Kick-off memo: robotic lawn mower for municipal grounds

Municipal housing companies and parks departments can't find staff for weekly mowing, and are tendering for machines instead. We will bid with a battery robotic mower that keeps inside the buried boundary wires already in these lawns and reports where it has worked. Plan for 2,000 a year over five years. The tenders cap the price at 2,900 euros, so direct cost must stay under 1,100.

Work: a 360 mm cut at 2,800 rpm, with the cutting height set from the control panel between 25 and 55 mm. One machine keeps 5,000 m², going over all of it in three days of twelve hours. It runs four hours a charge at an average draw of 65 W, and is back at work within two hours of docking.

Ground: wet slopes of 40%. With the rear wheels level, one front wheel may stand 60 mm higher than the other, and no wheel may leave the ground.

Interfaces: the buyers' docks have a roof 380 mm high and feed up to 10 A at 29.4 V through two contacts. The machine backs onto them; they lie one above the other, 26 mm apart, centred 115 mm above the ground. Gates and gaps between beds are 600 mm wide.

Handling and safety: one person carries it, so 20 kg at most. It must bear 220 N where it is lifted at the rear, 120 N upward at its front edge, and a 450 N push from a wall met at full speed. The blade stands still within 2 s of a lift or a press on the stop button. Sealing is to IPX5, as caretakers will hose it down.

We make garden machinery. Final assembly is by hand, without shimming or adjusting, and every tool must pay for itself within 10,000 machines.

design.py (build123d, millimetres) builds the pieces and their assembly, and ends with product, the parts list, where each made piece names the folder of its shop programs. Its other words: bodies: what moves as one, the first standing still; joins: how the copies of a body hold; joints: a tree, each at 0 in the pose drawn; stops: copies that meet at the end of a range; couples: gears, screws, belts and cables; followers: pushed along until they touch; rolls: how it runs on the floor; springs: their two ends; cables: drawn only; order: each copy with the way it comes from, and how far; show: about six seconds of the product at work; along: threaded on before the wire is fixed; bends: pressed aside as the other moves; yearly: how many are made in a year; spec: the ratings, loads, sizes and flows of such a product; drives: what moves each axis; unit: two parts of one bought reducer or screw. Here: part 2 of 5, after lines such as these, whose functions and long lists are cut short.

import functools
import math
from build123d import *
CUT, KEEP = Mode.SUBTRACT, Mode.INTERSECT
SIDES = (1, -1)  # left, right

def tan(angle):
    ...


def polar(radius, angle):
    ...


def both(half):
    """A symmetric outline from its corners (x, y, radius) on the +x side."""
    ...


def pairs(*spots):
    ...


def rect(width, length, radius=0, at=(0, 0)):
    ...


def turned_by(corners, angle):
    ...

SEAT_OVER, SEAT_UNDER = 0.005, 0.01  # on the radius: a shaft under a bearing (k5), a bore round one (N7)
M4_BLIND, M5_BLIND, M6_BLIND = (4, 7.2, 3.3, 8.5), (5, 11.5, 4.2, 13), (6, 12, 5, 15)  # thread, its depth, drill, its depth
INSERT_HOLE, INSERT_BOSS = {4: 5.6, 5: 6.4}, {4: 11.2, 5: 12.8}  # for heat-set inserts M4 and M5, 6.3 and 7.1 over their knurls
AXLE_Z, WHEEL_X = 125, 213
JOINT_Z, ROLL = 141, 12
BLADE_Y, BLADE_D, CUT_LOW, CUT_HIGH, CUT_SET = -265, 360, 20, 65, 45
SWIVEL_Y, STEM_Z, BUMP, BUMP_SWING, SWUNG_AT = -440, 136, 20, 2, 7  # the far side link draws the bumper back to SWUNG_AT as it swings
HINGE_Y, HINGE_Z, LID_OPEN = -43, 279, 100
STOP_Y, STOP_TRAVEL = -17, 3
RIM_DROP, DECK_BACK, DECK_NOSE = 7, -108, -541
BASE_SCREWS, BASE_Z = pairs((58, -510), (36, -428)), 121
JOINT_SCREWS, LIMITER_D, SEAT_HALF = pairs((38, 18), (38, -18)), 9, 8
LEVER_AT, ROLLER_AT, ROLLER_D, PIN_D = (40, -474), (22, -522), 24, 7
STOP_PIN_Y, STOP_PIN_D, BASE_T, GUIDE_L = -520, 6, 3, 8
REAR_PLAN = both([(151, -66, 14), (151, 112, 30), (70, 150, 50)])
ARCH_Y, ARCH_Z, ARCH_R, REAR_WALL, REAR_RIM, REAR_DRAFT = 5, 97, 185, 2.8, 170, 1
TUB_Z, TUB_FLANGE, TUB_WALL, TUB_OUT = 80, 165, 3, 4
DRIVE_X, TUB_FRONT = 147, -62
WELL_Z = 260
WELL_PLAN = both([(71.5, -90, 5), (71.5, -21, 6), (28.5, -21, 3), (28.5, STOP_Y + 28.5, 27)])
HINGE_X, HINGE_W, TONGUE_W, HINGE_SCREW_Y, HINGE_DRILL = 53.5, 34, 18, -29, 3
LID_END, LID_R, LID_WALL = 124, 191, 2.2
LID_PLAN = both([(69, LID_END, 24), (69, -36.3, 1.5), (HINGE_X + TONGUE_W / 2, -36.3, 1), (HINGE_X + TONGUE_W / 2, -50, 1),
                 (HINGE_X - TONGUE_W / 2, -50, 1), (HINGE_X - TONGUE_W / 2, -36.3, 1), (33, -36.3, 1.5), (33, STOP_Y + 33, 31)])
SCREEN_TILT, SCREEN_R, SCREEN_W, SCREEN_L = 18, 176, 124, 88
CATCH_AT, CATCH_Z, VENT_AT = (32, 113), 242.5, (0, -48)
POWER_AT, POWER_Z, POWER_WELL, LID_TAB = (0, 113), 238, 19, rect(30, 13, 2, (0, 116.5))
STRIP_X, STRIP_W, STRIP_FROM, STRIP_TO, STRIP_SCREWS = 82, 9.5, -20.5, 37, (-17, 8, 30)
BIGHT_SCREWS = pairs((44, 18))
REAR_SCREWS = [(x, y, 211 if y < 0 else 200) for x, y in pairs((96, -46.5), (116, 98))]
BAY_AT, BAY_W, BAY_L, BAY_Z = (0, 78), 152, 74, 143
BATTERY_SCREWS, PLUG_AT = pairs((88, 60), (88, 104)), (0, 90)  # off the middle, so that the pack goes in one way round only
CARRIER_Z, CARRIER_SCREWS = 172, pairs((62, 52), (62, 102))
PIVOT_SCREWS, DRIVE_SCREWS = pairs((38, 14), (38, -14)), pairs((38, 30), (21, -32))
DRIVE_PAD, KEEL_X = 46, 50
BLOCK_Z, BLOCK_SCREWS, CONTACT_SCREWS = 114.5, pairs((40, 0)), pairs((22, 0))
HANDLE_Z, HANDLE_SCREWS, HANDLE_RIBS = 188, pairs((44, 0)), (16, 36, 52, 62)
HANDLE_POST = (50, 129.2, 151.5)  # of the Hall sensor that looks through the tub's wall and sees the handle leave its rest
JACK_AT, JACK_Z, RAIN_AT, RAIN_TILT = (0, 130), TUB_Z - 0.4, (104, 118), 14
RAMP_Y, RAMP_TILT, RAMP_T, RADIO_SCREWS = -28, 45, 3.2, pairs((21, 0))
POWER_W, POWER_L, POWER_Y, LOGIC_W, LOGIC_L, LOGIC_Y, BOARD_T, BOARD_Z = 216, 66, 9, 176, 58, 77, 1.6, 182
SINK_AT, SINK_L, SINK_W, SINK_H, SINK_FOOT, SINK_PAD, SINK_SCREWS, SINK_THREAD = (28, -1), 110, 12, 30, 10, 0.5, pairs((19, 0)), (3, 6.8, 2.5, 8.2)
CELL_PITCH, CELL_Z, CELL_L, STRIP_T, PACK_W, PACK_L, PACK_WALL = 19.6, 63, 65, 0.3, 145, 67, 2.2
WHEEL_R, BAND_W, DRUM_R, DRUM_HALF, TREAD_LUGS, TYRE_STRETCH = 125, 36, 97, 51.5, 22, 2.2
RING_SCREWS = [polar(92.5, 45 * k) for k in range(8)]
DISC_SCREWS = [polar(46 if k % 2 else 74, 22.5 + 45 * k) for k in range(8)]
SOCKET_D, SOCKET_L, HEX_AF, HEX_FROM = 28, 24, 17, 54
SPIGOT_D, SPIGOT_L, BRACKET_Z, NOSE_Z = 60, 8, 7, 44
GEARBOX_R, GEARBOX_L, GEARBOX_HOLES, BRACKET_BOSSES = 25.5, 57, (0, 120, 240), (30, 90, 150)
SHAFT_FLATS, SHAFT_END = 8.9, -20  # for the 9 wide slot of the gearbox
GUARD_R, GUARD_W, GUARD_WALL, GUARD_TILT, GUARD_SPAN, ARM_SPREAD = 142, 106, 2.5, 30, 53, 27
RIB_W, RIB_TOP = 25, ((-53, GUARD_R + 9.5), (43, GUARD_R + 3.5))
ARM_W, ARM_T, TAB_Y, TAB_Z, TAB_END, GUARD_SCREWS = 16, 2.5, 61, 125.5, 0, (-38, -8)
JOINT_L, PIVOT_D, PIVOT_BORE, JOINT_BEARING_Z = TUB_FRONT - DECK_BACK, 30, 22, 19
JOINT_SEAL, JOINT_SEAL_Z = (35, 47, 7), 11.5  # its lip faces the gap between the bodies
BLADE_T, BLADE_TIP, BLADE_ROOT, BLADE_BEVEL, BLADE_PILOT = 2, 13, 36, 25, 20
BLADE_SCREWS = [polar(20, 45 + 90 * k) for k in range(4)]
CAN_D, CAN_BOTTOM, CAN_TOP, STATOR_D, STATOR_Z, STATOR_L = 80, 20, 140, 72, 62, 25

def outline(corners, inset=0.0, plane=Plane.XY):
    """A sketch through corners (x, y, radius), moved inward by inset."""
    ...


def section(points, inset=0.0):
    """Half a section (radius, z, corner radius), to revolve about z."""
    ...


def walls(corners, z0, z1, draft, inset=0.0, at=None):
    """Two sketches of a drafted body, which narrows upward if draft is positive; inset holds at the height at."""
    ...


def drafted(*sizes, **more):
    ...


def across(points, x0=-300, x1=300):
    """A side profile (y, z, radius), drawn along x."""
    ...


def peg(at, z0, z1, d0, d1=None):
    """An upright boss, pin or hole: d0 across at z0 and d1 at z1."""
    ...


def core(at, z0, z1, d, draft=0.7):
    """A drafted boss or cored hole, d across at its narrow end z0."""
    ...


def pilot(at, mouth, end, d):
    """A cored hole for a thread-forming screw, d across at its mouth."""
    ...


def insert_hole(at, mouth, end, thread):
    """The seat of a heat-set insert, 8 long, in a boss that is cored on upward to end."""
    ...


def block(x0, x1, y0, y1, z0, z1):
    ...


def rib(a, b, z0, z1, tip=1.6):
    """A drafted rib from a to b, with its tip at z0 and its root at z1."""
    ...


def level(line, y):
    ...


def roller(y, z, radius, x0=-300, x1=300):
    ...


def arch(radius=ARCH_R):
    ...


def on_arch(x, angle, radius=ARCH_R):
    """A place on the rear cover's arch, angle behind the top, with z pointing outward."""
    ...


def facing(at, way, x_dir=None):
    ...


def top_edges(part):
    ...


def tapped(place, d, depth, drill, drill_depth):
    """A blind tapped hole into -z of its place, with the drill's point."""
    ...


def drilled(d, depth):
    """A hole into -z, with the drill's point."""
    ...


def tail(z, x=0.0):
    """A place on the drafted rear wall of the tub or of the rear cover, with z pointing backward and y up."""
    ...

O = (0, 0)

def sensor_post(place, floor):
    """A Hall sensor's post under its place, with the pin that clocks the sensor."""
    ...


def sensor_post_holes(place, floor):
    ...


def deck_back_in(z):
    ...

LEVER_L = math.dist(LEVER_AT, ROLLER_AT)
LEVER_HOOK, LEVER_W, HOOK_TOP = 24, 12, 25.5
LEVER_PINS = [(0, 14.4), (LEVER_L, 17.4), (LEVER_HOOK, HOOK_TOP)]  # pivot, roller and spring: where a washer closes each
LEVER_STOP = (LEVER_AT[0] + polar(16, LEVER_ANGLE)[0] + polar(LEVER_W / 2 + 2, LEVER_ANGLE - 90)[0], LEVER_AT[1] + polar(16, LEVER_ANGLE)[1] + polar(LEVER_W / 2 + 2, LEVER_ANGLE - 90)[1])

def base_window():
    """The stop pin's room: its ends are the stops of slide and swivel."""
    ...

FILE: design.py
def make_bumper_base():
    top = BASE_T
    with BuildPart() as base:
        extrude(outline(both([(44, -420, 7), (66, -500, 7), (66, -518, 7), (30, -518, 3), (26, -531, 4)])), top, dir=(0, 0, 1))
        add([core(at, top + 14.4, top, PIN_D, 0.55) for at in pairs(LEVER_AT)] + [peg(at, top, top + 3, 4) for at in pairs(LEVER_STOP)])
        add([peg(at, -1, 4, 4) for at in BASE_SCREWS] + [peg((0, SWIVEL_Y), -1, 4, 12), drafted(base_window(), -1, 4, 0)], mode=CUT)
        add([pilot(at, top + 14.4, 4, 2.8) for at in pairs(LEVER_AT)], mode=CUT)
    return base.part


def make_bumper_lever():
    """Along x from its pivot; z = 0 is its underside."""
    with BuildPart() as lever:
        with BuildSketch():
            SlotCenterPoint((LEVER_L / 2, 0), (0, 0), LEVER_W)
        extrude(amount=3)
        add([core(O, 14, 3, 11.2), peg((LEVER_L, 0), 3, 5, 10), core((LEVER_L, 0), 17.4, 5, PIN_D - 0.1, 0.55), core((LEVER_HOOK, 0), HOOK_TOP, 3, PIN_D - 0.1, 0.55)])
        # The spring's hook lies between this rib and the washer
        add(rib((LEVER_HOOK - 5, 0), (LEVER_HOOK + 5, 0), HOOK_TOP - 1.6, 2, 1.4))
        add([core(O, 15, -1, PIN_D + 0.25, 0.55), core((LEVER_HOOK, 0), HOOK_TOP - 15, -1, 3.2), *[pilot((x, 0), z, z - 13, 2.8) for x, z in LEVER_PINS[1:]]], mode=CUT)
    return lever.part


def make_lever_roller():
    r = ROLLER_D / 2
    with BuildPart() as wheel:
        revolve(section([(3.7, 0), (5.7, 0), (5.9, 5), (r - 2, 5), (r - 1.9, 0), (r - 0.1, 0), (r, 6), (r - 0.1, 12), (r - 1.9, 12), (r - 2, 7), (5.9, 7), (5.7, 12), (3.7, 12), (3.65, 6)]), Axis.Z)
    return wheel.part


# ---------------------------------------------------------------- rear body

SIDE_FRAMES = [facing((s * DRIVE_X, 0, AXLE_Z), (s, 0, 0), (0, s, 0)) for s in SIDES]  # z outward along the axle, y up
JOINT_FRAME = facing((0, TUB_FRONT, JOINT_Z), (0, -1, 0), (1, 0, 0))  # z toward the deck, y up
SCREEN_FRAME = on_arch(0, SCREEN_TILT, SCREEN_R)
SCREEN_Y = round(SCREEN_FRAME.position.Y, 1)
STRIP_HOLES = [on_arch(s * (STRIP_X - STRIP_W / 2), angle) for angle in STRIP_SCREWS for s in SIDES]
RAIN_HOLES = [on_arch(x, RAIN_TILT) for x in RAIN_AT]
BIGHT_HOLES = [on_arch(x, STRIP_TO) * Pos(0, y) for x, y in BIGHT_SCREWS]
SOCKET_SCREWS = pairs((20, PLUG_AT[1]))
HANDLE_SENSOR = Pos(*HANDLE_POST) * Rot(0, 0, 90)


def tub_in(z):
    """How far the tub's inside lies within its flat outer faces at this height."""
    return TUB_WALL + (TUB_FLANGE - z) * tan(REAR_DRAFT)


def tub_seat(y):
    """The wall's thickness under the washer of a screw that lies y above the joint's axis."""
    return tub_in(JOINT_Z + y - SEAT_HALF)


def tub_body(inset=0.0, top=TUB_FLANGE):
    with BuildPart() as body:
        loft(walls(REAR_PLAN, TUB_Z + inset, top, -REAR_DRAFT, TUB_OUT + inset, TUB_FLANGE), ruled=True)
        fillet(body.faces().sort_by(Axis.Z)[0].edges(), 5 - inset)
    return body.part


def battery_bay(grow=0.0):
    return drafted(rect(BAY_W, BAY_L, 5, BAY_AT), TUB_Z - 1, BAY_Z + grow, 1, -grow, TUB_Z)


def bay_guides():
    """Ribs that centre the pack before its plug meets the socket; they start with a lead-in."""
    x, y = BAY_AT
    plates = [rib((x + dx, y - BAY_L / 2 - 1), (x + dx, y + BAY_L / 2 + 1), TUB_Z + 3, BAY_Z + 1, 1.2) for dx in (-45, 45)] + [rib((x - BAY_W / 2 - 1, y), (x + BAY_W / 2 + 1, y), TUB_Z + 3, BAY_Z + 1, 1.2)]
    room = drafted(PACK_PLAN, TUB_Z, BAY_Z + 2, 0.8, -0.4) + drafted(PACK_PLAN, TUB_Z + 2, TUB_Z + 16, 15, -4.2)
    return [plate - room for plate in plates]


def tub_side_holes(frame):
    return [frame * peg(O, -6, 2, SPIGOT_D + 0.4), *[frame * peg(at, -9.5, 2, INSERT_HOLE[5]) for at in DRIVE_SCREWS]]


def drive_pillars(depth, width, rise, z0):
    """The pillars that hold the blind inserts of the wheel drives, or their hollows; depth: from and to, behind the flange's face."""
    plan = lambda s, y: rect(depth[1] - depth[0], width, 1.5, (s * (DRIVE_X - sum(depth) / 2), y))
    return [drafted(plan(s, y), z0, AXLE_Z + z + rise, 0.6, at=AXLE_Z + z + rise) for y, z in DRIVE_SCREWS for s in SIDES]


def block_pillars(depth, width, rise, z0):
    """The pillars that take the contact block's screws, or their hollows; depth: from and to, behind the tail's face."""
    y = tail(BLOCK_Z).position.Y - sum(depth) / 2
    return [drafted(rect(width, depth[1] - depth[0], 1.2, (x, y)), z0, BLOCK_Z + rise, 0.6, at=BLOCK_Z + rise) for x, _ in BLOCK_SCREWS]


def keels():
    """They lead the joint's moment under the wheel motors into the battery bay."""
    profile = across([(-62, TUB_Z), (-62, 162), (-55, 162), (-17, 101), (17, 101), (42, 142), (42, TUB_Z)])
    return [rib((s * KEEL_X, -60), (s * KEEL_X, 41), 163, TUB_Z + 1) & profile for s in SIDES]


def tub_front_holes():
    return [JOINT_FRAME * peg(at, -6, 2, d) for at, d in [(O, PIVOT_BORE + 3), *[(at, LIMITER_D + 0.2) for at in PIVOT_SCREWS]]]


def tub_tail_holes():
    """Drilled after moulding: place, diameter, depth."""
    return [(tail(BLOCK_Z), 12, 4), *[(tail(BLOCK_Z) * Pos(*at), 2.8, 11) for at in BLOCK_SCREWS]]


def rear_tub_moulding():
    (x0, y0, _), (x1, y1, _) = REAR_PLAN[1:3]
    with BuildPart() as room:
        add(tub_body(TUB_WALL, 180))
        add([battery_bay(TUB_WALL), *[core(at, TUB_Z + 12, TUB_Z, INSERT_BOSS[5]) for at in BATTERY_SCREWS]], mode=CUT)
        add([core(at, CARRIER_Z, BAY_Z, 8) for at in CARRIER_SCREWS] + [core(at, BAY_Z + 9, BAY_Z, 6.6) for at in SOCKET_SCREWS], mode=CUT)
        add([JOINT_FRAME * Pos(x, y) * block(-SEAT_HALF, SEAT_HALF, -SEAT_HALF, SEAT_HALF, -tub_seat(y), -2) for x, y in PIVOT_SCREWS], mode=CUT)
        add(drive_pillars((2, 12), 12, 6, TUB_Z + 1) + block_pillars((2, 14), 7, 3.5, TUB_Z + 1) + keels() + sensor_post(HANDLE_SENSOR, TUB_Z + 1), mode=CUT)
    with BuildPart() as tub:
        add(tub_body())
        loft(walls(REAR_PLAN, TUB_FLANGE, TUB_FLANGE + 3, 2, 0), ruled=True)
        loft(walls(REAR_PLAN, TUB_FLANGE + 3, TUB_FLANGE + 11, 2, TUB_OUT + 0.2), ruled=True)
        # Flat faces for the wheel drives and the joint; stiffening fins at the tail
        add([frame * block(-DRIVE_PAD, DRIVE_PAD, -39, TUB_FLANGE - AXLE_Z, -2.5, 0) for frame in SIDE_FRAMES] + [JOINT_FRAME * block(-48, 48, -24, TUB_FLANGE - JOINT_Z, -2.5, 0)])
        fins = [(x, level(((x0, y0), (x1, y1)), x)) for x in range(82, 131, 9)]
        add([rib((s * x, y - 7), (s * x, y - 1.8), TUB_Z + 14, TUB_FLANGE + 1, 1.3) for x, y in fins for s in SIDES])
        add([room.part, battery_bay()], mode=CUT)
        add(bay_guides())
        # Hollow towers for the cover's screws
        add([core((x, y), z, TUB_Z + 1, 15.2, 0.6) for x, y, z in REAR_SCREWS])
        holes = [core((x, y), z - 3, TUB_Z - 1, 10.6, 0.6) for x, y, z in REAR_SCREWS] + [peg((x, y), z - 4, z + 1, 6.2) for x, y, z in REAR_SCREWS]
        holes += [peg(at, TUB_Z - 1, TUB_Z + 9.5, INSERT_HOLE[5]) for at in BATTERY_SCREWS] + [peg(JACK_AT, TUB_Z - 1, TUB_Z + 4, 8.2)]
        holes += [pilot(at, CARRIER_Z, BAY_Z + 3, 2.8) for at in CARRIER_SCREWS] + [pilot(at, BAY_Z + 9, BAY_Z + 1.5, 2.3) for at in SOCKET_SCREWS]
        holes += [drafted(rect(28, 16, 2, PLUG_AT), BAY_Z - 1, BAY_Z + 4, 0), *drive_pillars((4.6, 9.4), 6.6, -6, TUB_Z - 1), *block_pillars((4.6, 11.6), 3, -3.5, TUB_Z - 1)]
        holes += sensor_post_holes(HANDLE_SENSOR, TUB_Z)
        add(holes + tub_front_holes() + [hole for frame in SIDE_FRAMES for hole in tub_side_holes(frame)], mode=CUT)
    return tub.part


def make_rear_tub():
    with BuildPart() as tub:
        add(rear_tub_moulding())
        add([place * drilled(d, depth) for place, d, depth in tub_tail_holes()], mode=CUT)
    return tub.part


def make_rear_gasket():
    with BuildPart() as gasket:
        extrude(outline(REAR_PLAN, 0.2, Plane.XY.offset(TUB_FLANGE + 3)), 3, dir=(0, 0, 1))
        extrude(outline(REAR_PLAN, 3.8, Plane.XY.offset(TUB_FLANGE + 3)), 3, dir=(0, 0, 1), mode=CUT)
    return gasket.part


def rear_body(inset=0.0, z0=REAR_RIM):
    with BuildPart() as body:
        loft(walls(REAR_PLAN, z0, 290, REAR_DRAFT, inset, REAR_RIM), ruled=True)
        add(arch(ARCH_R - inset), mode=KEEP)
        fillet(top_edges(body), 8 - inset)
        # Wells for hinges and stop button, for the screen, the on/off button and the lid's catch, and gutters that drain the last three
        loft(walls(WELL_PLAN, WELL_Z - inset, 290, -1, -inset, WELL_Z), ruled=True, mode=CUT)
        add(drafted(rect(SCREEN_W + 2.5, 87, 6, (0, SCREEN_Y + 0.3)), 235, 290, -1, -inset, 262) - SCREEN_FRAME * block(-90, 90, -70, 70, -60, -inset), mode=CUT)
        for (x, y), z, d in ((CATCH_AT, CATCH_Z, 12.5), (POWER_AT, POWER_Z, POWER_WELL)):
            add(core((x, y), z - inset, 270, d + 2 * inset, 1), mode=CUT)
            add(drafted(rect(5, 26, 2, (x, y + 1.5)), z - inset, 270, -1, -inset), mode=CUT)
    return body.part


def rear_cover_holes():
    """Drilled after moulding: place, diameter, depth."""
    return [(place, 2.3, 5.8) for place in STRIP_HOLES + BIGHT_HOLES] + [(place, 4.5, 4) for place in RAIN_HOLES] + [(tail(HANDLE_Z) * Pos(*at), 4.5, 4) for at in HANDLE_SCREWS]


BOSS_RIBS = [(0, -20), (14, 0), (-14, 0), (0, 14)], [(36, 0), (14, 30), (-24, 42), (-18, 0), (0, -20)]  # their reach outward and back from the front bosses and the rear ones


def rear_cover_moulding():
    hinge_screws = pairs((HINGE_X, HINGE_SCREW_Y))
    with BuildPart() as room:
        add(rear_body(REAR_WALL, REAR_RIM - 2))
        add([core((x, y), z, 290, INSERT_BOSS[5] - 0.8, 0.6) for x, y, z in REAR_SCREWS] + [core(at, WELL_Z - 10, WELL_Z, 7.2) for at in hinge_screws], mode=CUT)
        add([core(CATCH_AT, CATCH_Z - 5, CATCH_Z, 10), *[place * peg(O, -7, -2, 5, 12) for place in STRIP_HOLES]], mode=CUT)
        add([core((end.X, end.Y), end.Z - 2.4, end.Z + 12, 7) for end in ((place * Pos(0, 0, -5.8)).position for place in BIGHT_HOLES)], mode=CUT)
        # Ribs tie the screws' bosses to the walls, and gussets lead a pull or a knock on the handle into the arch
        add([rib((x, y), (x + math.copysign(dx, x), y + dy), z + 2, 280, 1.2) for x, y, z in REAR_SCREWS for dx, dy in BOSS_RIBS[y > 0]], mode=CUT)
        gusset = across([(152, 170), (139, 170), (120, 245), (152, 245)])
        add([rib((s * x, 118), (s * x, 151), TUB_FLANGE + 12, 245, 1) & gusset for x in HANDLE_RIBS for s in SIDES], mode=CUT)
    with BuildPart() as cover:
        add(rear_body())
        add(room.part, mode=CUT)
        add([place * peg(O, -2, 0, 13, 6.5) for place in BIGHT_HOLES])  # seats under the trim strip's flat bight
        holes = [hole for x, y, z in REAR_SCREWS for hole in insert_hole((x, y), z, ARCH_Z + math.sqrt((ARCH_R - 4.5) ** 2 - (y - ARCH_Y) ** 2), 5)]
        holes += [pilot(at, WELL_Z, WELL_Z - 8, 2.8) for at in hinge_screws]
        holes += [peg((0, STOP_Y), WELL_Z - 4, WELL_Z + 1, 16.4), peg(POWER_AT, POWER_Z - 4, POWER_Z + 1, 12.2), peg(CATCH_AT, CATCH_Z - 3, CATCH_Z + 1, 6.15), peg(VENT_AT, WELL_Z - 4, WELL_Z + 1, 8), drafted(rect(112, 72, 3, (0, SCREEN_Y - 0.4)), 240, 290, 0)]
        add(holes, mode=CUT)
    return cover.part


def make_rear_cover():
    with BuildPart() as cover:
        add(rear_cover_moulding())
        add([place * peg(O, -depth, 1, d) for place, d, depth in rear_cover_holes()], mode=CUT)
    return cover.part


def arch_point(angle, radius):
    return ARCH_Y + polar(radius, angle)[1], ARCH_Z + polar(radius, angle)[0]


def lid_pins():
    return [roller(HINGE_Y, HINGE_Z, 1.6, s * (HINGE_X - TONGUE_W / 2 - 1), s * 80) if s > 0 else roller(HINGE_Y, HINGE_Z, 1.6, -80, 1 + TONGUE_W / 2 - HINGE_X) for s in SIDES]


HINGE_R = math.hypot(HINGE_Y - ARCH_Y, HINGE_Z - ARCH_Z)
HINGE_TILT = math.degrees(math.atan2(HINGE_Y - ARCH_Y, HINGE_Z - ARCH_Z))


def make_lid():
    knuckle, first, pitch = LID_R - HINGE_R, -12.5, 6
    under_r, nose = HINGE_R - knuckle, polar(knuckle, 180 - HINGE_TILT)
    with BuildPart() as lid:
        with BuildSketch(Plane.YZ):
            with BuildLine():
                ThreePointArc(arch_point(HINGE_TILT, under_r), (HINGE_Y + nose[0], HINGE_Z + nose[1]), arch_point(HINGE_TILT, LID_R))
                ThreePointArc(*[arch_point(a, LID_R) for a in (HINGE_TILT, -14, first)])
                for k in range(10):
                    ThreePointArc(arch_point(first + pitch * k, LID_R), arch_point(first + pitch * (k + 0.5), LID_R + 1.2), arch_point(first + pitch * (k + 1), LID_R))
                Line(arch_point(first + 10 * pitch, LID_R), arch_point(first + 10 * pitch, under_r))
                ThreePointArc(*[arch_point(a, under_r) for a in (first + 10 * pitch, 10, HINGE_TILT)])
            make_face()
        extrude(amount=75, both=True)
        loft(walls(LID_PLAN, 230, 300, 1, 0, 280), ruled=True, mode=KEEP)
        add(drafted(LID_TAB, 240, 256.5, 3, 0, 256.5) - arch(LID_R - 1))  # the thumb tab
        add(drafted(LID_TAB, 240, 256.5 - LID_WALL, 3, LID_WALL, 256.5), mode=CUT)
        add(drafted(LID_PLAN, 230, 300, 1, LID_WALL, 280) & arch(LID_R - LID_WALL) & across([(-39, 220), (-38, 300), (140, 300), (140, 220)]), mode=CUT)
        add(core(CATCH_AT, CATCH_Z, 270, 9.4, 1) & arch(LID_R - 1))
        add([peg(CATCH_AT, CATCH_Z - 1, CATCH_Z + 3.3, 6.15), core(CATCH_AT, CATCH_Z + 8.5, CATCH_Z, 4.6), *lid_pins()], mode=CUT)
    return lid.part


def hinge_stop():
    """Where the open lid's tongue meets the hinge block."""
    turn = LID_OPEN - HINGE_TILT
    (uy, uz), (ny, nz) = polar(4, turn), polar(LID_R - HINGE_R - 0.02, turn + 90)
    return HINGE_Y + uy + ny, HINGE_Z + uz + nz


def hinge_block_moulding():
    y, z = hinge_stop()
    front, gap = REAR_PLAN[0][1] + 1, TONGUE_W / 2 + 0.3
    plan = both([(HINGE_W / 2, front, 2), (HINGE_W / 2, HINGE_Y + 5), (gap, HINGE_Y + 5), (gap, y)])
    profile = [(-67, WELL_Z), (-67, 272), (y - 1, z), (y + 0.4, z), (y + 1, HINGE_Z + 4.6, 1.5), (HINGE_Y + 5.5, HINGE_Z + 4.6, 5), (HINGE_Y + 5.5, WELL_Z)]
    with BuildPart() as hinge:
        loft(walls(plan, WELL_Z, 290, 0.7, 0, z), ruled=True)
        add(across(profile, -20, 20), mode=KEEP)
        add(drafted(plan, WELL_Z - 1, 290, 0.7, 2.2, z) & across([(-67, 255), (-67, 269.5), (y, z - 2.2), (HINGE_Y + 5, z - 4.5), (HINGE_Y + 5, 255)], -20, 20), mode=CUT)
        extrude(outline(both([(HINGE_W / 2 - 1, HINGE_Y + 4), (HINGE_W / 2 - 1, -22.5, 5)]), plane=Plane.XY.offset(WELL_Z)), 2.5, dir=(0, 0, 1))
        add(peg((0, HINGE_SCREW_Y), WELL_Z - 1, WELL_Z + 4, 4), mode=CUT)
    return hinge.part


def make_hinge_block():
    with BuildPart() as hinge:
        add(hinge_block_moulding())
        add(roller(HINGE_Y, HINGE_Z, HINGE_DRILL / 2, -20, 20), mode=CUT)
    return hinge.part


BEZEL_PLAN = both([(28, REAR_PLAN[0][1] + 1, 3), (28, STOP_Y + 28, 26.5)])


def bezel_body(inset=0.0, z0=WELL_Z):
    with BuildPart() as body:
        loft(walls(BEZEL_PLAN, z0, 290, 1, inset, WELL_Z), ruled=True)
        add(arch(ARCH_R + 0.5 - inset), mode=KEEP)
        add(peg((0, STOP_Y), WELL_Z + 5, 286 - inset, 47.5 - 2 * inset, 46.5 - 2 * inset))
        add(drafted(rect(15, 20, 2.5, (0, STOP_Y - 27)), 268, 290, 2, inset) & arch(ARCH_R + 4 - inset))
        add(core((0, STOP_Y), WELL_Z + 2.5 - 2 * inset, 290, 38.5 + 2 * inset, 1), mode=CUT)
    return body.part


def bezel_drains():
    """Rain leaves the button's cup under the bezel, and runs out at its front."""
    return [Pos(0, STOP_Y) * Rot(0, 0, s * 35) * drafted(rect(4, 7, at=(0, -20)), WELL_Z - 1, WELL_Z + 4.5, 3) for s in SIDES] + [drafted(rect(9, 6, at=(0, -64)), WELL_Z - 1, WELL_Z + 2, 3)]


def make_stop_bezel():
    with BuildPart() as bezel:
        add(bezel_body())
        add(bezel_body(2, WELL_Z - 2) - core((0, STOP_Y), WELL_Z - 3, WELL_Z + 1, 42.4, 1), mode=CUT)
        sound = [(s * x, y) for s in SIDES for x in (11, 15, 19, 23) for y in range(-59, -33, 4) if math.hypot(x, y - STOP_Y) > 25.5]
        add([peg(at, 262, 290, 1.8) for at in sound] + [peg((0, STOP_Y), WELL_Z - 1, WELL_Z + 4, 16.4)], mode=CUT)
        add([*bezel_drains(), Pos(0, STOP_Y) * ring(9.7, 11.9, WELL_Z, WELL_Z + 1.15, 5)], mode=CUT)
    return bezel.part


def make_stop_cap():
    """z = 0 is the top of the switch's plunger."""
    with BuildPart() as cap:
        revolve(section([(0, 0), (4.08, 0), (4.14, -6), (5.8, -6), (6, 0), (16, -0.5, 1), (16.3, -8), (18.3, -8), (18, 1.6, 2), (13.6, 2), (13, 2.8), (0, 3)]), Axis.Z)
        with Locations((0, 0, 4)):
            with PolarLocations(10, 8):
                Cylinder(1.2, 4, mode=CUT)
    return cap.part


TRIM_T, STRIP_CORNER = 1, 22


def strip_end(start):
    """The U-shaped trim from start to its bight: y runs along the arch, from where the rolled legs end."""
    inner, end = STRIP_X - STRIP_W, STRIP_CORNER + 1
    return both([(inner, end - STRIP_W, STRIP_CORNER - STRIP_W), (inner, start), (STRIP_X, start), (STRIP_X, end, STRIP_CORNER)])


def make_trim_strip():
    sector = across([(ARCH_Y, ARCH_Z), *[arch_point(a, 260) for a in (STRIP_FROM, 10, STRIP_TO)]])
    with BuildPart() as strip:
        add([roller(ARCH_Y, ARCH_Z, ARCH_R + TRIM_T, x, x + STRIP_W) - arch() & sector for x in (-STRIP_X, STRIP_X - STRIP_W)])
        add(on_arch(0, STRIP_TO) * drafted(strip_end(0), 0, TRIM_T, 0))  # the bight stays flat
        add([place * peg(O, -1, 2, 3.2) for place in STRIP_HOLES + BIGHT_HOLES], mode=CUT)
    return strip.part


def shell_body(plan, height, radius, inset=0.0, z0=0.0):
    """A drafted cup that stands mouth down on z = 0."""
    with BuildPart() as body:
        loft(walls(plan, z0, height - inset, 3, inset, 0), ruled=True)
        fillet(top_edges(body), radius - inset)
    return body.part


BLOCK_PLAN, BLOCK_H, CONTACT_Y, STUD_D = rect(108, 57, 8), 17, (13, -13), 4
MOUNT_W, MOUNT_H, HANDLE_AXIS, HANDLE_PIN = 104, 12, (14, 6), 5  # the axis: above the screws, and off the wall
HANDLE_GAP, HANDLE_ARM, HANDLE_T, HANDLE_WALL, HANDLE_REACH = 1, 12, 10.8, 2.5, (40, 56)  # the reach: from the axis to the grip's two sides
HANDLE = tail(HANDLE_Z) * Pos(0, *HANDLE_AXIS)


def make_contact_block():
    screws = [(x, y) for x, _ in CONTACT_SCREWS for y in CONTACT_Y]
    with BuildPart() as holder:
        add(shell_body(BLOCK_PLAN, BLOCK_H, 4))
        add(shell_body(BLOCK_PLAN, BLOCK_H, 4, 2.5, -1), mode=CUT)
        add([core(at, 0, BLOCK_H - 1, 13.2) for at in BLOCK_SCREWS] + [core(at, 2, BLOCK_H - 1, 6) for at in screws])
        add([hole for at in BLOCK_SCREWS for hole in (core(at, 2.5, BLOCK_H + 1, 9, 1), peg(at, -1, 3, 3.9))] + [pilot(at, BLOCK_H, 3.5, 2.3) for at in screws], mode=CUT)
        # Room for each plate's stud and terminal
        add([drafted(rect(24, 11, 3, (math.copysign(5.5, y), y)), BLOCK_H - 4, BLOCK_H + 1, -1, at=BLOCK_H) for y in CONTACT_Y], mode=CUT)
    return holder.part


def make_contact_plate():
    with BuildPart() as plate:
        with BuildSketch():
            RectangleRounded(64, 22, 3)
            with Locations(*CONTACT_SCREWS):
                Circle(1.6, mode=CUT)
            Circle(STUD_D / 2, mode=CUT)
        extrude(amount=1)
    return plate.part


def handle_mount_moulding():
    """It carries the handle's pin in a lug at each end."""
    y, z = HANDLE_AXIS
    plan = rect(MOUNT_W, 2 * y + 1, 2, (0, y / 2 - 0.5))
    with BuildPart() as mount:
        loft(walls(plan, 0, MOUNT_H, 0.6, at=z), ruled=True)
        fillet(top_edges(mount), 1.2)
        loft(walls(plan, -1, MOUNT_H - 2.4, 0.6, 2.4, z), ruled=True, mode=CUT)
        add([core(at, 0, MOUNT_H - 1, 8.4) for at in HANDLE_SCREWS] + [rib((x, 0), (x, y + 6), 0, MOUNT_H - 1, 2.4) - peg((x, 0), -1, MOUNT_H, 5) for x, _ in HANDLE_SCREWS])
        add([pilot(at, 0, MOUNT_H - 1.2, 3.3) for at in HANDLE_SCREWS], mode=CUT)
    return mount.part


def make_handle_mount():
    with BuildPart() as mount:
        add(handle_mount_moulding())
        add(roller(*HANDLE_AXIS, HANDLE_PIN / 2, -60, 60), mode=CUT)
    return mount.part


HANDLE_IN = MOUNT_W / 2 + HANDLE_GAP
HANDLE_PADS = pairs((HANDLE_POST[0], -sum(HANDLE_REACH) / 2))
PAD_FACE = round((HANDLE.inverse() * tail(HANDLE_POST[2] + 7)).position.Z, 1)  # where the pads rest on the tub


def handle_plan(end):
    """The handle's U, with its arms ending at end above the axis."""
    near, far = HANDLE_REACH
    return both([(HANDLE_IN, -near, 8), (HANDLE_IN, end, 0), (HANDLE_IN + HANDLE_ARM, end, 0), (HANDLE_IN + HANDLE_ARM, -far, 12)])


def handle_bores():
    return [roller(0, 0, HANDLE_PIN / 2 + 0.1, *sorted((s * (HANDLE_IN - 1), s * 90))) for s in SIDES]


def make_rear_handle():
    """A bail that hangs on the tail, and swings up to carry the mower; x is its axis."""
    half, plan = HANDLE_T / 2, handle_plan(HANDLE_T)
    with BuildPart() as handle:
        add([drafted(plan, 0, s * half, s * 0.6) for s in SIDES])
        for face in (handle.faces().sort_by(Axis.Z)[k] for k in (0, -1)):
            fillet([edge for edge in handle.edges() if abs(edge.center().Z - face.center().Z) < 0.01 and edge.center().Y < HANDLE_T - 1], 1.2)
        add(block(-90, 90, 0, 20, -10, 10) - roller(0, 0, half - 0.01), mode=CUT)
        add(drafted(handle_plan(-3), -half - 1, half - HANDLE_WALL, 0.6, HANDLE_WALL, 0), mode=CUT)
        # Two pads rest on the tub; one holds the magnet
        add([core(at, PAD_FACE, half - 1, 9.4) for at in HANDLE_PADS])
        add([hole for at in HANDLE_PADS for hole in (peg(at, PAD_FACE - 1, PAD_FACE + 3.2, 6.15), core(at, half - HANDLE_WALL, PAD_FACE, 4.6))] + handle_bores(), mode=CUT)
    return handle.part

POWER_HOLES, LOGIC_HOLES = (pairs((width / 2 - 5, length / 2 - 5), (width / 2 - 5, 5 - length / 2)) for width, length in ((POWER_W, POWER_L), (LOGIC_W, LOGIC_L)))
SINK_HOLES = [(SINK_AT[0] + x, SINK_AT[1]) for x, _ in SINK_SCREWS]
BOARD_SCREWS = [(x, y + POWER_Y) for x, y in POWER_HOLES] + [(x, y + LOGIC_Y) for x, y in LOGIC_HOLES]
BOARD_RESTS = [(x, POWER_Y + 3) for x in (-80, -20, 20, 60)] + [(x, LOGIC_Y) for x in (-40, 0, 40)]
CARRIER_T, CARRIER_PLAN = 3, both([(POWER_W / 2 + 4, RAMP_Y, 6), (POWER_W / 2 + 4, 46, 6), (95, 46, 4), (95, 110, 6)])
RAMP = Pos(0, RAMP_Y + 1.5, CARRIER_Z + CARRIER_T - 1.5) * Rot(-RAMP_TILT, 0, 0) * Pos(0, -26, 2.1)  # the radio's seat


def carrier_moulding():
    top = CARRIER_Z + CARRIER_T
    with BuildPart() as carrier:
        loft(walls(CARRIER_PLAN, CARRIER_Z, top + 4, 1.5), ruled=True)
        loft(walls(CARRIER_PLAN, top, top + 5, -1.5, 2.5), ruled=True, mode=CUT)
        add(RAMP * block(-30, 30, -17, 26, -RAMP_T, 0) & drafted(rect(57, 200), CARRIER_Z, 220, 1))
        add([core(at, BOARD_Z, top - 1, 7) for at in BOARD_SCREWS] + [core(at, BOARD_Z, top - 1, 4) for at in BOARD_RESTS])
        add([pilot(at, BOARD_Z, CARRIER_Z + 1.5, 2.3) for at in BOARD_SCREWS] + [peg(at, CARRIER_Z - 1, top + 1, 4) for at in CARRIER_SCREWS], mode=CUT)
    return carrier.part


def make_board_carrier():
    with BuildPart() as carrier:
        add(carrier_moulding())
        add([RAMP * peg(at, -RAMP_T - 1, 1, 3.4) for at in RADIO_SCREWS], mode=CUT)
    return carrier.part


def bare_board(width, length, holes):
    with BuildPart() as board:
        with BuildSketch():
            RectangleRounded(width, length, 2)
            with Locations(*holes):
                Circle(1.6, mode=CUT)
        extrude(amount=BOARD_T)
    return board.part


def make_power_board():
    return bare_board(POWER_W, POWER_L, POWER_HOLES + SINK_HOLES)


def make_logic_board():
    return bare_board(LOGIC_W, LOGIC_L, LOGIC_HOLES)


def sink_section():
    """(y, z) of the extruded heat sink: three fins on a foot."""
    return both([(0.8, SINK_H), (0.8, SINK_FOOT), (SINK_W / 2 - 1.6, SINK_FOOT), (SINK_W / 2 - 1.6, SINK_H), (SINK_W / 2, SINK_H), (SINK_W / 2, 0)])


def make_heat_sink():
    with BuildPart() as sink:
        add(across(sink_section(), -SINK_L / 2, SINK_L / 2))
        add([tapped(Pos(*at) * Rot(180, 0, 0), *SINK_THREAD) for at in SINK_SCREWS], mode=CUT)
    return sink.part


# ---------------------------------------------------------------- battery

PACK_PLAN, PACK_FLOOR, PACK_TOP = rect(PACK_W, PACK_L, 8, BAY_AT), CELL_Z - STRIP_T, BAY_Z - 2
CELLS = [((column - 3) * CELL_PITCH, BAY_AT[1] + row * CELL_PITCH) for column in range(7) for row in (-1, 0, 1)]
LOW_STRIPS, HIGH_STRIPS = ([(k + shift) * CELL_PITCH for k in (-2.5, -0.5, 1.5)] for shift in (0, 1))
BUS_L, BUS_RIM, BUS_HOLE = 2 * CELL_PITCH + 12, 12, 10
STRIP_TOP = CELL_Z + CELL_L + STRIP_T
MANAGER_Z = STRIP_TOP + 2
CELL_D, FRAME_HALF, FRAME_GRIP, FRAME_RIM = 18.4, 5, 1.4, 1.4
FRAME_LEVELS = (CELL_Z + FRAME_HALF + 1, CELL_Z + CELL_L - FRAME_HALF - 2)
PACK_POSTS = [(x, BAY_AT[1] + s * CELL_PITCH / 2) for x in LOW_STRIPS for s in SIDES]


def make_battery_tray():
    bottom, ear = PACK_FLOOR - PACK_WALL, TUB_Z - 3
    with BuildPart() as tray:
        loft(walls(PACK_PLAN, bottom, TUB_Z, -1, 0, TUB_Z), ruled=True)
        extrude(outline(rect(196, PACK_L + 12, 8, BAY_AT), plane=Plane.XY.offset(ear)), 3, dir=(0, 0, 1))
        add([rib((x, BAY_AT[1] + s * (PACK_L / 2 - 1.5)), (x, BAY_AT[1] + s * (PACK_L / 2 + 4.5)), bottom + 3, ear + 1, 1.2) for x in range(-60, 61, 20) for s in SIDES])
        add([rib((s * (PACK_W / 2 - 1.5), BAY_AT[1] + y), (s * 96, BAY_AT[1] + y), bottom + 6, ear + 1, 1.2) for y in (-8, 8) for s in SIDES])
        loft(walls(PACK_PLAN, PACK_FLOOR, TUB_Z + 1, -1, PACK_WALL, TUB_Z), ruled=True, mode=CUT)
        # A lip that locates the case for welding
        add(drafted(PACK_PLAN, TUB_Z, TUB_Z + 2, 3, -1.7) - drafted(PACK_PLAN, TUB_Z, TUB_Z + 2, -3, -0.2))
        # Posts stand in the lower cell frame
        add([core(at, CELL_Z + 10, PACK_FLOOR - 1, 6) for at in PACK_POSTS])
        add([core(at, PACK_FLOOR, CELL_Z + 15, 3) for at in PACK_POSTS] + [peg(at, ear - 1, TUB_Z + 1, 5.5) for at in BATTERY_SCREWS], mode=CUT)
    return tray.part


def pack_body(inset=0.0, z0=TUB_Z):
    with BuildPart() as body:
        loft(walls(PACK_PLAN, z0, PACK_TOP - inset, 0.8, inset, TUB_Z), ruled=True)
        fillet(top_edges(body), 3.3 - inset)
    return body.part


def make_battery_case():
    with BuildPart() as case:
        add(pack_body())
        add(pack_body(PACK_WALL, TUB_Z - 1), mode=CUT)
        add(drafted(rect(28, 16, 2, PLUG_AT), PACK_TOP - 3, PACK_TOP + 1, 0), mode=CUT)
        # Ribs press the management board and its foam pad down on the cells
        add([rib((-56, BAY_AT[1] + s * 22), (56, BAY_AT[1] + s * 22), MANAGER_Z + BOARD_T, PACK_TOP - 1, 1.3) for s in SIDES])
    return case.part


def make_cell_frame():
    """It grips each cell in a ring, and keeps the cans apart; z = 0 is its middle."""
    with BuildPart() as frame:
        for s in SIDES:
            add([core(at, s * FRAME_HALF, 0, CELL_D + 2 * FRAME_RIM, 1.2) for at in CELLS])
        bore = [(CELL_D / 2 + 0.2, FRAME_HALF), (CELL_D / 2 - 0.04, FRAME_GRIP), (CELL_D / 2 - 0.04, -FRAME_GRIP), (CELL_D / 2 + 0.2, -FRAME_HALF)]
        add([Pos(*at) * Solid.revolve(bored(bore), 360, Axis.Z) for at in CELLS], mode=CUT)
    return frame.part


def make_bus_strip():
    with BuildPart() as strip:
        with BuildSketch():
            RectangleRounded(CELL_PITCH + BUS_RIM, BUS_L, 3)
            with GridLocations(0, CELL_PITCH, 1, 2):
                Circle(BUS_HOLE / 2, mode=CUT)
        extrude(amount=STRIP_T)
    return strip.part


def make_end_strip():
    with BuildPart() as strip:
        with BuildSketch():
            RectangleRounded(BUS_RIM, BUS_L, 3)
        extrude(amount=STRIP_T)
    return strip.part


# ---------------------------------------------------------------- wheel drives and wheels

def ring(inner, outer, z0, z1, draft=0.0):
    """A ring, or a groove that narrows toward z1."""
    lean = abs(z1 - z0) * tan(draft)
    return Solid.revolve(section([(inner, z0), (outer, z0), (outer - lean, z1), (inner + lean, z1)]), 360, Axis.Z)


def bored(profile):
    """What a boring bar takes out inside this profile (radius, z)."""
    return section([(0, profile[0][1]), *profile, (0, profile[-1][1])])


NEEDLE_Z, NEEDLE_W, BALL_Z = 3, 16, 24
SEAT_12, SEAT_15, SEAT_30 = (d / 2 + SEAT_OVER for d in (12, 15, 30))
BORE_28, BORE_32, BORE_55 = 28 / 2 + 0.015, 32 / 2 - SEAT_UNDER, 55 / 2 - SEAT_UNDER  # the 28 is F7: a wave washer preloads its bearing while the retaining compound sets
BORE_27, STATOR_BORE = 27 / 2 - 2 * SEAT_UNDER, STATOR_D / 2 + 0.03  # the stator is bonded, as aluminium lets go of a press fit when hot
DRIVE_BORE = [(16.5, NOSE_Z), (BORE_32, NOSE_Z - 0.5), (BORE_32, BALL_Z), (14, BALL_Z), (BORE_27, BALL_Z - 0.5), (BORE_27, NEEDLE_Z), (12, NEEDLE_Z), (12, -SPIGOT_L)]
DRIVE_GROOVE = (16.85, BALL_Z + 9, 1.3)  # DIN 472, 32 bore


def drive_housing_casting():
    spots = [polar(GEARBOX_R, a) for a in GEARBOX_HOLES + BRACKET_BOSSES]
    with BuildPart() as casting:
        loft(walls(rect(88, 76, 8), 0, 4, 2.4), ruled=True)
        add([peg(O, 4, NOSE_Z, 40, 38.4), peg(O, 0, -SPIGOT_L, SPIGOT_D, SPIGOT_D - 0.5)])
        add(ring(15.5, SPIGOT_D / 2 - 3, -SPIGOT_L, 0, 4) - [core(at, -SPIGOT_L, 0, 8, 3.5) for at in spots], mode=CUT)
        add([drafted(turned_by(rect(19, 9, 4, (GEARBOX_R, 0)), a), 3, BRACKET_Z, 4, at=BRACKET_Z) for a in BRACKET_BOSSES])
        revolve(bored([(15.6, NOSE_Z), (15.1, BALL_Z + 0.5), (13.1, BALL_Z + 0.5), (12.6, NEEDLE_Z + 0.5), (11.6, NEEDLE_Z + 0.5), (11.2, -SPIGOT_L)]), Axis.Z, mode=CUT)
        add(ring(31.8, 34.7, 0, 1.5, 8), mode=CUT)
    return casting.part


def drive_threads():
    """They are blind, as they lie inside the flange's O-ring."""
    return [Pos(*polar(GEARBOX_R, a), -SPIGOT_L) * Rot(180, 0, 0) for a in GEARBOX_HOLES] + [Pos(*polar(GEARBOX_R, a), BRACKET_Z) for a in BRACKET_BOSSES]


def make_drive_housing():
    radius, z, width = DRIVE_GROOVE
    with BuildPart() as housing:
        add(drive_housing_casting())
        add(peg(O, z, z + width, 2 * radius), mode=CUT)
        revolve(bored(DRIVE_BORE), Axis.Z, mode=CUT)
        add([peg(at, -1, 5, 5.5) for at in DRIVE_SCREWS] + [tapped(place, *M4_BLIND) for place in drive_threads()], mode=CUT)
    return housing.part


HEX_TO = HEX_FROM + SOCKET_L - 1
WHEEL_SHAFT = [(5.5, SHAFT_END), (6, SHAFT_END + 0.5), (6, -5), (7, -5), (SEAT_15, -4.2), (SEAT_15, BALL_Z + 9), (9.5, BALL_Z + 9), (10, BALL_Z + 9.5), (10, HEX_TO - 1.5), (8.5, HEX_TO)]
WHEEL_SHAFT_GROOVE = (7.15, NEEDLE_Z - 1.1, 1.1)  # DIN 471, 15 shaft
AXLE_THREAD = (8, 17.5, 6.8, 21)


def make_wheel_shaft():
    radius, z, width = WHEEL_SHAFT_GROOVE
    with BuildPart() as shaft:
        revolve(bored(WHEEL_SHAFT), Axis.Z)
        add(ring(radius, 9, z, z + width), mode=CUT)
        add([block(-7, 7, s * SHAFT_FLATS / 2, s * 7, SHAFT_END - 1, -7) for s in SIDES], mode=CUT)
        with BuildSketch(Plane.XY.offset(HEX_FROM)):
            Circle(12)
            RegularPolygon((HEX_AF - 0.05) / 2, 6, major_radius=False, mode=CUT)
        extrude(amount=SOCKET_L, mode=CUT)
        add(tapped(Pos(0, 0, HEX_TO), *AXLE_THREAD), mode=CUT)
    return shaft.part


SPACER_BORE, SPACER_D, SPACER_L = 15.1, 19, BALL_Z - NEEDLE_Z - NEEDLE_W


def make_bearing_spacer():
    with BuildPart() as spacer:
        with BuildSketch():
            Circle(SPACER_D / 2)
            Circle(SPACER_BORE / 2, mode=CUT)
        extrude(amount=SPACER_L)
    return spacer.part


SOCKET_PROFILE = [(SOCKET_D / 2 - 0.5, -SOCKET_L / 2), (SOCKET_D / 2, 0.5 - SOCKET_L / 2), (SOCKET_D / 2, SOCKET_L / 2 - 0.5), (SOCKET_D / 2 - 0.5, SOCKET_L / 2)]


def make_hub_socket():
    with BuildPart() as socket:
        revolve(bored(SOCKET_PROFILE), Axis.Z)
        with BuildSketch():
            RegularPolygon((HEX_AF + 0.1) / 2, 6, major_radius=False)
        extrude(amount=SOCKET_L, both=True, mode=CUT)
    return socket.part


HUB_WALL, HUB_WEB, CAP_SEAT = 2.6, ((DRUM_R - 3, -DRUM_HALF), (17, -8)), (24.25, 25)
DRUM_KEYS = [22.5 + 45 * k for k in range(8)]


def drum_r(z):
    return DRUM_R + z * tan(0.55)


def hub_dish(grow=0.0):
    """The room in the hub's outer side."""
    web = lambda r: level(HUB_WEB, r) + 3.2 - grow
    wall = HUB_WALL - grow
    with BuildPart() as room:
        revolve(section([(17 - grow, DRUM_HALF + 1), (drum_r(DRUM_HALF + 1) - wall, DRUM_HALF + 1), (drum_r(-DRUM_HALF) - wall, web(drum_r(-DRUM_HALF) - wall)), (17.3 - grow, web(17.3 - grow))]), Axis.Z)
    return room.part


def flute(k, radius, width, top):
    """One of the flutes in the drum that carry the tyre ring's screws."""
    return drafted(turned_by(rect(16, width, width * 0.45, (radius + 8, 0)), 45 * k), -DRUM_HALF - 1, top, 0.6, at=top)


def make_wheel_hub():
    """z = 0 is the middle of the wheel, and z points outward."""
    seat, lip = CAP_SEAT
    with BuildPart() as dish:
        add([hub_dish(), peg(O, SOCKET_L / 2 - 0.5, DRUM_HALF + 1, 36)])
        add([flute(k, 87, 10.4, DRUM_HALF - 11.5) for k in range(8)] + [flute(k, 89.2, 6.6, DRUM_HALF) for k in range(8)], mode=CUT)
        add(Solid.revolve(section([(seat + 2.5, -15), (seat + 2, lip), (seat + 0.4, lip), (seat, lip - 0.6), (seat, lip - 3.4), (seat - 1.1, lip - 3.4), (seat - 1.5, -15)]), 360, Axis.Z), mode=CUT)
    with BuildPart() as hub:
        revolve(section([(SOCKET_D / 2, 0.5 - SOCKET_L / 2), (16.9, 0.5 - SOCKET_L / 2), *[(r, z) for r, z in HUB_WEB[::-1]], (drum_r(-DRUM_HALF), -DRUM_HALF), (drum_r(DRUM_HALF), DRUM_HALF), (SOCKET_D / 2, DRUM_HALF)]), Axis.Z)
        add([drafted(turned_by(rect(3, 3, at=(DRUM_R - 0.5, 0)), a), -DRUM_HALF, DRUM_HALF, -0.55, at=0) for a in DRUM_KEYS])
        add([core(at, -DRUM_HALF, level(HUB_WEB, math.hypot(*at)) + 3, 7.6) for at in DISC_SCREWS])
        add(dish.part, mode=CUT)
        add([flute(k, 89.6, 5.2, DRUM_HALF - 14) for k in range(8)] + [pilot(at, DRUM_HALF, DRUM_HALF - 12, 2.8) for at in RING_SCREWS], mode=CUT)
        add([pilot(at, -DRUM_HALF, level(HUB_WEB, math.hypot(*at)), 2.8) for at in DISC_SCREWS], mode=CUT)
    return hub.part


def make_tyre():
    half, edge = BAND_W / 2, BAND_W / 2 - 1
    side = [(DRUM_R - TYRE_STRETCH, half - 2.5), (100, half - 2.5), (100.2, half), (103.5, half, 1), (104, 3, 2), (117, 3, 2), (118, edge, 1), (WHEEL_R - 1.5, edge, 2)]
    notch = both([(10, edge + 2, 0), (7.5, 3.5, 6)])
    with BuildPart() as tyre:
        revolve(section([*side, (WHEEL_R + 0.23, 0, 60), *[(r, -z, *rest) for r, z, *rest in reversed(side)]]), Axis.Z)
        # The tread: scallops that alternate from both edges
        scallop = Plane((WHEEL_R - 4, 0, 0), x_dir=(0, 1, 0), z_dir=(1, 0, 0)) * drafted(notch, 0, 6, -12)
        add([Rot(0, 0, 360 / TREAD_LUGS * (k + flip / 2)) * Rot(180 * flip, 0, 0) * scallop for k in range(TREAD_LUGS) for flip in (0, 1)], mode=CUT)
        add([drafted(turned_by(rect(7, 3.6, at=(DRUM_R - 2, 0)), a), -half, half, 0) for a in DRUM_KEYS], mode=CUT)
    return tyre.part


def countersink(at, top):
    return Pos(*at, top) * Solid.revolve(bored([(3.5, 0.1), (3.5, 0), (1.9, -1.6), (1.9, -4)]), 360, Axis.Z)


def make_inner_disc():
    with BuildPart() as disc:
        revolve(section([(33, 0), (99.6, 0), (99.6, 3), (33, 3)]), Axis.Z)
        add([ring(r, r + 2, 3, 2.4, 20) for r in (36, 86)] + [countersink(at, 3) for at in DISC_SCREWS], mode=CUT)
    return disc.part


def make_tyre_ring():
    with BuildPart() as clamp:
        revolve(section([(79, -4), (81, -4), (81.3, 0), (99.6, 0), (99.6, 3, 1), (79.4, 3, 2.5)]), Axis.Z)
        add([countersink(at, 3) for at in RING_SCREWS], mode=CUT)
    return clamp.part


def make_hub_cap():
    seat = CAP_SEAT[0]
    with BuildPart() as cap:
        revolve(section([(0, 1.5), (seat - 3.4, 0), (seat - 3.1, -5), (seat - 2, -5), (seat - 1.53, -4), (seat - 1.47, 0), (seat + 2.3, 0), (seat + 2.3, 2.2, 1.5), (0, 3.7)]), Axis.Z)
    return cap.part


def guard_band(inset=0.0, low=GUARD_R - 6.5, span=GUARD_SPAN + 1):
    """The wheel guard's crowned section, turned about the axle (x)."""
    edge = GUARD_W / 2 - inset
    top = GUARD_R - inset
    profile = outline([(edge + (GUARD_R - 6.5 - low) * tan(4), low), (edge - 0.4, top - 1.2, 4.6 - inset), (0, top + 0.6, 700), (0.4 - edge, top - 1.2, 4.6 - inset), (-edge - (GUARD_R - 6.5 - low) * tan(4), low)], plane=Plane.XZ)
    return Solid.revolve(Rot(-span, 0, 0) * profile, 2 * span, Axis.X)


def guard_ribs(inset=0.0, low=GUARD_R - 6.5):
    """Two ribs over the bracket's tabs: they stand highest at the inner edge, and fade outward."""
    (x0, z0), (x1, z1) = RIB_TOP
    top = Plane((0, 0, level(RIB_TOP, 0) - inset), x_dir=(x1 - x0, 0, z1 - z0), z_dir=(z0 - z1, 0, x1 - x0))
    flank = lambda z: (RIB_W / 2 - (z - GUARD_R + 3) * tan(30) - inset * 1.15)
    plan = lambda a, b, wide, slim: [(b, slim, slim * 0.8), (a, wide, 1), (a, -wide, 1), (b, -slim, slim * 0.8)]
    foot = outline(plan(x0 - 0.3 + inset, x1 + 5 - inset, flank(low), flank(low)), plane=Plane.XY.offset(low))
    crest = outline(plan(x0 + 0.6 + inset, x1 - inset, flank(z0 - inset), flank(z1 - inset) - 1), plane=top)
    rib_body = Solid.make_loft([foot.outer_wire(), crest.outer_wire()], ruled=True)
    return [Rot(s * ARM_SPREAD, 0, 0) * rib_body for s in SIDES]


def guard_notches():
    """Where the bracket's tabs pass under the inner lip."""
    return [drafted(rect(32, ARM_W + 2, 0, (-64, s * TAB_Y)), 100, TAB_Z + 0.2, 4, at=TAB_Z + 0.2) for s in SIDES]


def make_wheel_guard():
    """x points outward from the wheel's middle, z along the guard's middle."""
    screws = [(x, s * TAB_Y) for x in GUARD_SCREWS for s in SIDES]
    tip = block(-60, 60, -24, 60, 110, 150) - drafted(both([(GUARD_W / 2 + 0.3, -40), (GUARD_W / 2 + 0.3, 25, 48)]), 110, 150, 0)
    with BuildPart() as guard:
        add([guard_band(), *[rib_body - roller(0, 0, GUARD_R - 6) for rib_body in guard_ribs()]])
        add([guard_band(GUARD_WALL, GUARD_R - 9, GUARD_SPAN + 2), *guard_ribs(GUARD_WALL, GUARD_R - 7)], mode=CUT)
        add([Rot(0, 0, turn) * Rot(10 - GUARD_SPAN, 0, 0) * tip for turn in (0, 180)], mode=CUT)
        add(guard_notches(), mode=CUT)
        add([core(at, TAB_Z, 145, 7) & guard_ribs(1, GUARD_R - 9)[at[1] > 0] for at in screws])
        add([pilot(at, TAB_Z, TAB_Z + 7.4, 2.8) for at in screws], mode=CUT)
    return guard.part


BRACKET_X = DRIVE_X + BRACKET_Z - WHEEL_X
BRACKET_HOLES, BRACKET_CLEAR = pairs(polar(GEARBOX_R, 60)), 20.6


def bracket_plan(top):
    near, far = TAB_Y - ARM_W / 2, TAB_Y + ARM_W / 2
    return both([(7, 38, 5), (near, 104, 8), (near, top), (far, top), (far, 99, 8), (22, 14, 3)])


def bend_piece(y, z, radius, thickness, x0, x1, quarter):
    """A quarter of a tube along x about (y, z); quarter gives the signs of y and z."""
    return (roller(y, z, radius + thickness, x0, x1) - roller(y, z, radius, x0, x1)) & block(x0, x1, y, y + 50 * quarter[0], z, z + 50 * quarter[1])


def make_guard_bracket():
    """In the wheel guard's frame."""
    start, tab_from = TAB_Z - 2 * ARM_T, BRACKET_X + 2 * ARM_T
    with BuildPart() as bracket:
        with BuildSketch(Plane.YZ.offset(BRACKET_X)):
            add(outline(bracket_plan(start)))
            Circle(BRACKET_CLEAR, mode=CUT)
            with Locations(*BRACKET_HOLES):
                Circle(2.25, mode=CUT)
        extrude(amount=ARM_T, dir=(1, 0, 0))
        for y in (TAB_Y, -TAB_Y):
            add(Rot(0, 0, -90) * bend_piece(tab_from, start, ARM_T, ARM_T, y - ARM_W / 2, y + ARM_W / 2, (-1, 1)))
            tab = [(tab_from, y - ARM_W / 2), (TAB_END, y - ARM_W / 2, 4), (TAB_END, y + ARM_W / 2, 4), (tab_from, y + ARM_W / 2)]
            extrude(outline(tab, plane=Plane.XY.offset(TAB_Z - ARM_T)), ARM_T, dir=(0, 0, 1))
            add([peg((x, y), TAB_Z - 4, TAB_Z + 1, 4) for x in GUARD_SCREWS], mode=CUT)
    return bracket.part


# ---------------------------------------------------------------- body joint

LUG_HALF, PIVOT_END = 10, JOINT_BEARING_Z + 24
PIVOT_PROFILE = [(PIVOT_D / 2 - 0.6, PIVOT_END), (SEAT_30, PIVOT_END - 0.6), (SEAT_30, JOINT_BEARING_Z), (JOINT_SEAL[0] / 2 - 0.5, JOINT_BEARING_Z),
                 (JOINT_SEAL[0] / 2, JOINT_BEARING_Z - 0.5), (JOINT_SEAL[0] / 2, JOINT_SEAL_Z - 0.5), (19, JOINT_SEAL_Z - 0.5)]
PIVOT_GROOVE = (14.3, JOINT_BEARING_Z + 19, 1.6)  # DIN 471, 30 shaft
JOINT_BORE = [(28, JOINT_L), (BORE_55, JOINT_L - 0.5), (BORE_55, JOINT_BEARING_Z), (JOINT_SEAL[1] / 2, JOINT_BEARING_Z), (JOINT_SEAL[1] / 2, JOINT_SEAL_Z - 0.5)]
JOINT_GROOVE = (29, JOINT_BEARING_Z + 19, 2.15)  # DIN 472, 55 bore


def lug(a0, a1, inner, outer):
    return [(*polar(inner, a0), 0), (*polar(outer, a0), 1), (*polar(outer, a1), 1), (*polar(inner, a1), 0)]


# Each flange's four bosses pass through the plastic wall: they locate the flange, and the screws' washers land on them, so that no plastic is clamped
PIVOT_LIMITERS = [(Pos(x, y) * Rot(180, 0, 0), tub_seat(y)) for x, y in PIVOT_SCREWS]  # place, with z toward the screw's head, and height
HOUSING_LIMITERS = [(Pos(x, y, JOINT_L), DECK_BACK - deck_back_in(JOINT_Z + y - SEAT_HALF)) for x, y in JOINT_SCREWS]
LIMITER_BACK = 12.5


def limiters(seats):
    return [place * boss for place, high in seats for boss in (peg(O, 0, high, LIMITER_D, LIMITER_D - 0.3), core(O, -LIMITER_BACK, -3, 8.6, 3))]


def limiter_cores(seats):
    """The O-ring's groove round each boss, and the cored hole that is drilled out for its thread."""
    return [place * hollow for place, high in seats for hollow in (ring(LIMITER_D / 2, LIMITER_D / 2 + 2.1, 0, -1.1, 8), core(O, high - 10, high, 2.8, 3))]


def limiter_threads(seats):
    return [place * Pos(0, 0, high) for place, high in seats]


def joint_pivot_casting():
    with BuildPart() as casting:
        loft(walls(rect(92, 44, 8), 0, 5.5, 2.4), ruled=True)
        add([peg(O, 4, JOINT_BEARING_Z + 0.5, 36.4, 35.8), peg(O, JOINT_BEARING_Z, PIVOT_END, PIVOT_D + 1.7, PIVOT_D + 0.8)])
        add(limiters(PIVOT_LIMITERS) + [drafted(lug(a - LUG_HALF, a + LUG_HALF, 16, 30), 3, 10.5, 2, at=8) for a in (0, 180)])
        add([peg(O, 0, PIVOT_END, PIVOT_BORE + 1.2, PIVOT_BORE - 0.9), ring(14.9, 17.8, 0, 1.5, 8), *limiter_cores(PIVOT_LIMITERS)], mode=CUT)
    return casting.part


def make_joint_pivot():
    radius, z, width = PIVOT_GROOVE
    with BuildPart() as pivot:
        add(joint_pivot_casting())
        revolve(section([(0, PIVOT_END), *PIVOT_PROFILE, (19, PIVOT_END + 1), (0, PIVOT_END + 1)]), Axis.Z, mode=CUT)
        add([ring(radius, 17, z, z + width), *[tapped(place, *M5_BLIND) for place in limiter_threads(PIVOT_LIMITERS)]], mode=CUT)
    return pivot.part


def joint_housing_casting():
    near, far = LUG_HALF + ROLL, LUG_HALF + ROLL + 16
    with BuildPart() as casting:
        loft(walls(rect(94, 68, 12), JOINT_L - 4, JOINT_L, -2.4, at=JOINT_L), ruled=True)
        add([peg(O, 11.5, JOINT_L - 3, 63.4, 64.6), *limiters(HOUSING_LIMITERS)])
        add([drafted(lug(a + s * near, a + s * far, 25.5, 31.3), 6.3, 12, -2, at=8) for a in (0, 180) for s in SIDES])
        revolve(bored([(27.1, JOINT_L), (26.2, JOINT_BEARING_Z + 0.5), (23.1, JOINT_BEARING_Z + 0.5), (22.8, 11.5)]), Axis.Z, mode=CUT)
        add([ring(29.4, 32.3, JOINT_L, JOINT_L - 1.5, 8), *limiter_cores(HOUSING_LIMITERS)], mode=CUT)
    return casting.part


def make_joint_housing():
    radius, z, width = JOINT_GROOVE
    with BuildPart() as housing:
        add(joint_housing_casting())
        revolve(bored(JOINT_BORE), Axis.Z, mode=CUT)
        add([peg(O, z, z + width, 2 * radius), *[tapped(place, *M5_BLIND) for place in limiter_threads(HOUSING_LIMITERS)]], mode=CUT)
    return housing.part


# ---------------------------------------------------------------- blade unit; z = 0 is the blade's underside

def blade_plan():
    """Four points; the corners of each tip lie on the cutting circle."""
    tip = math.sqrt((BLADE_D / 2) ** 2 - BLADE_TIP ** 2)
    return [c for k in range(4) for c in turned_by([(tip, -BLADE_TIP, 0), (tip, BLADE_TIP, 0), (BLADE_ROOT, BLADE_ROOT, 18)], 90 * k)]


def blade_edges():
    """The cutting edges, with the metal on their left: each runs on past its tip."""
    tip, root = Vector(blade_plan()[1][:2]), Vector(BLADE_ROOT, BLADE_ROOT)
    way = (tip - root).normalized()
    a, b = tip + way * 6, tip - way * 90
    return [turned_by(edge, 90 * k) for k in range(4) for edge in ([(a.X, a.Y), (b.X, b.Y)], [(b.X, -b.Y), (a.X, -a.Y)])]


BLADE_LAND = 0.3


def make_star_blade():
    run = (BLADE_T - BLADE_LAND) / tan(BLADE_BEVEL)
    with BuildPart() as blade:
        extrude(outline(blade_plan()), BLADE_T, dir=(0, 0, 1))
        add([peg(O, -1, 3, BLADE_PILOT + 0.2), *[peg(at, -1, 3, 5.5) for at in BLADE_SCREWS]], mode=CUT)
        for a, b in blade_edges():
            way = Vector(b) - Vector(a)
            plane = Plane(Vector(a), x_dir=Vector(-way.Y, way.X), z_dir=way)
            wedge = [(-run, 2 * BLADE_LAND - BLADE_T), (2 * run, 2 * BLADE_T - BLADE_LAND), (-run, 2 * BLADE_T - BLADE_LAND)]
            extrude(outline(wedge, plane=plane), way.length, dir=way, mode=CUT)
    return blade.part
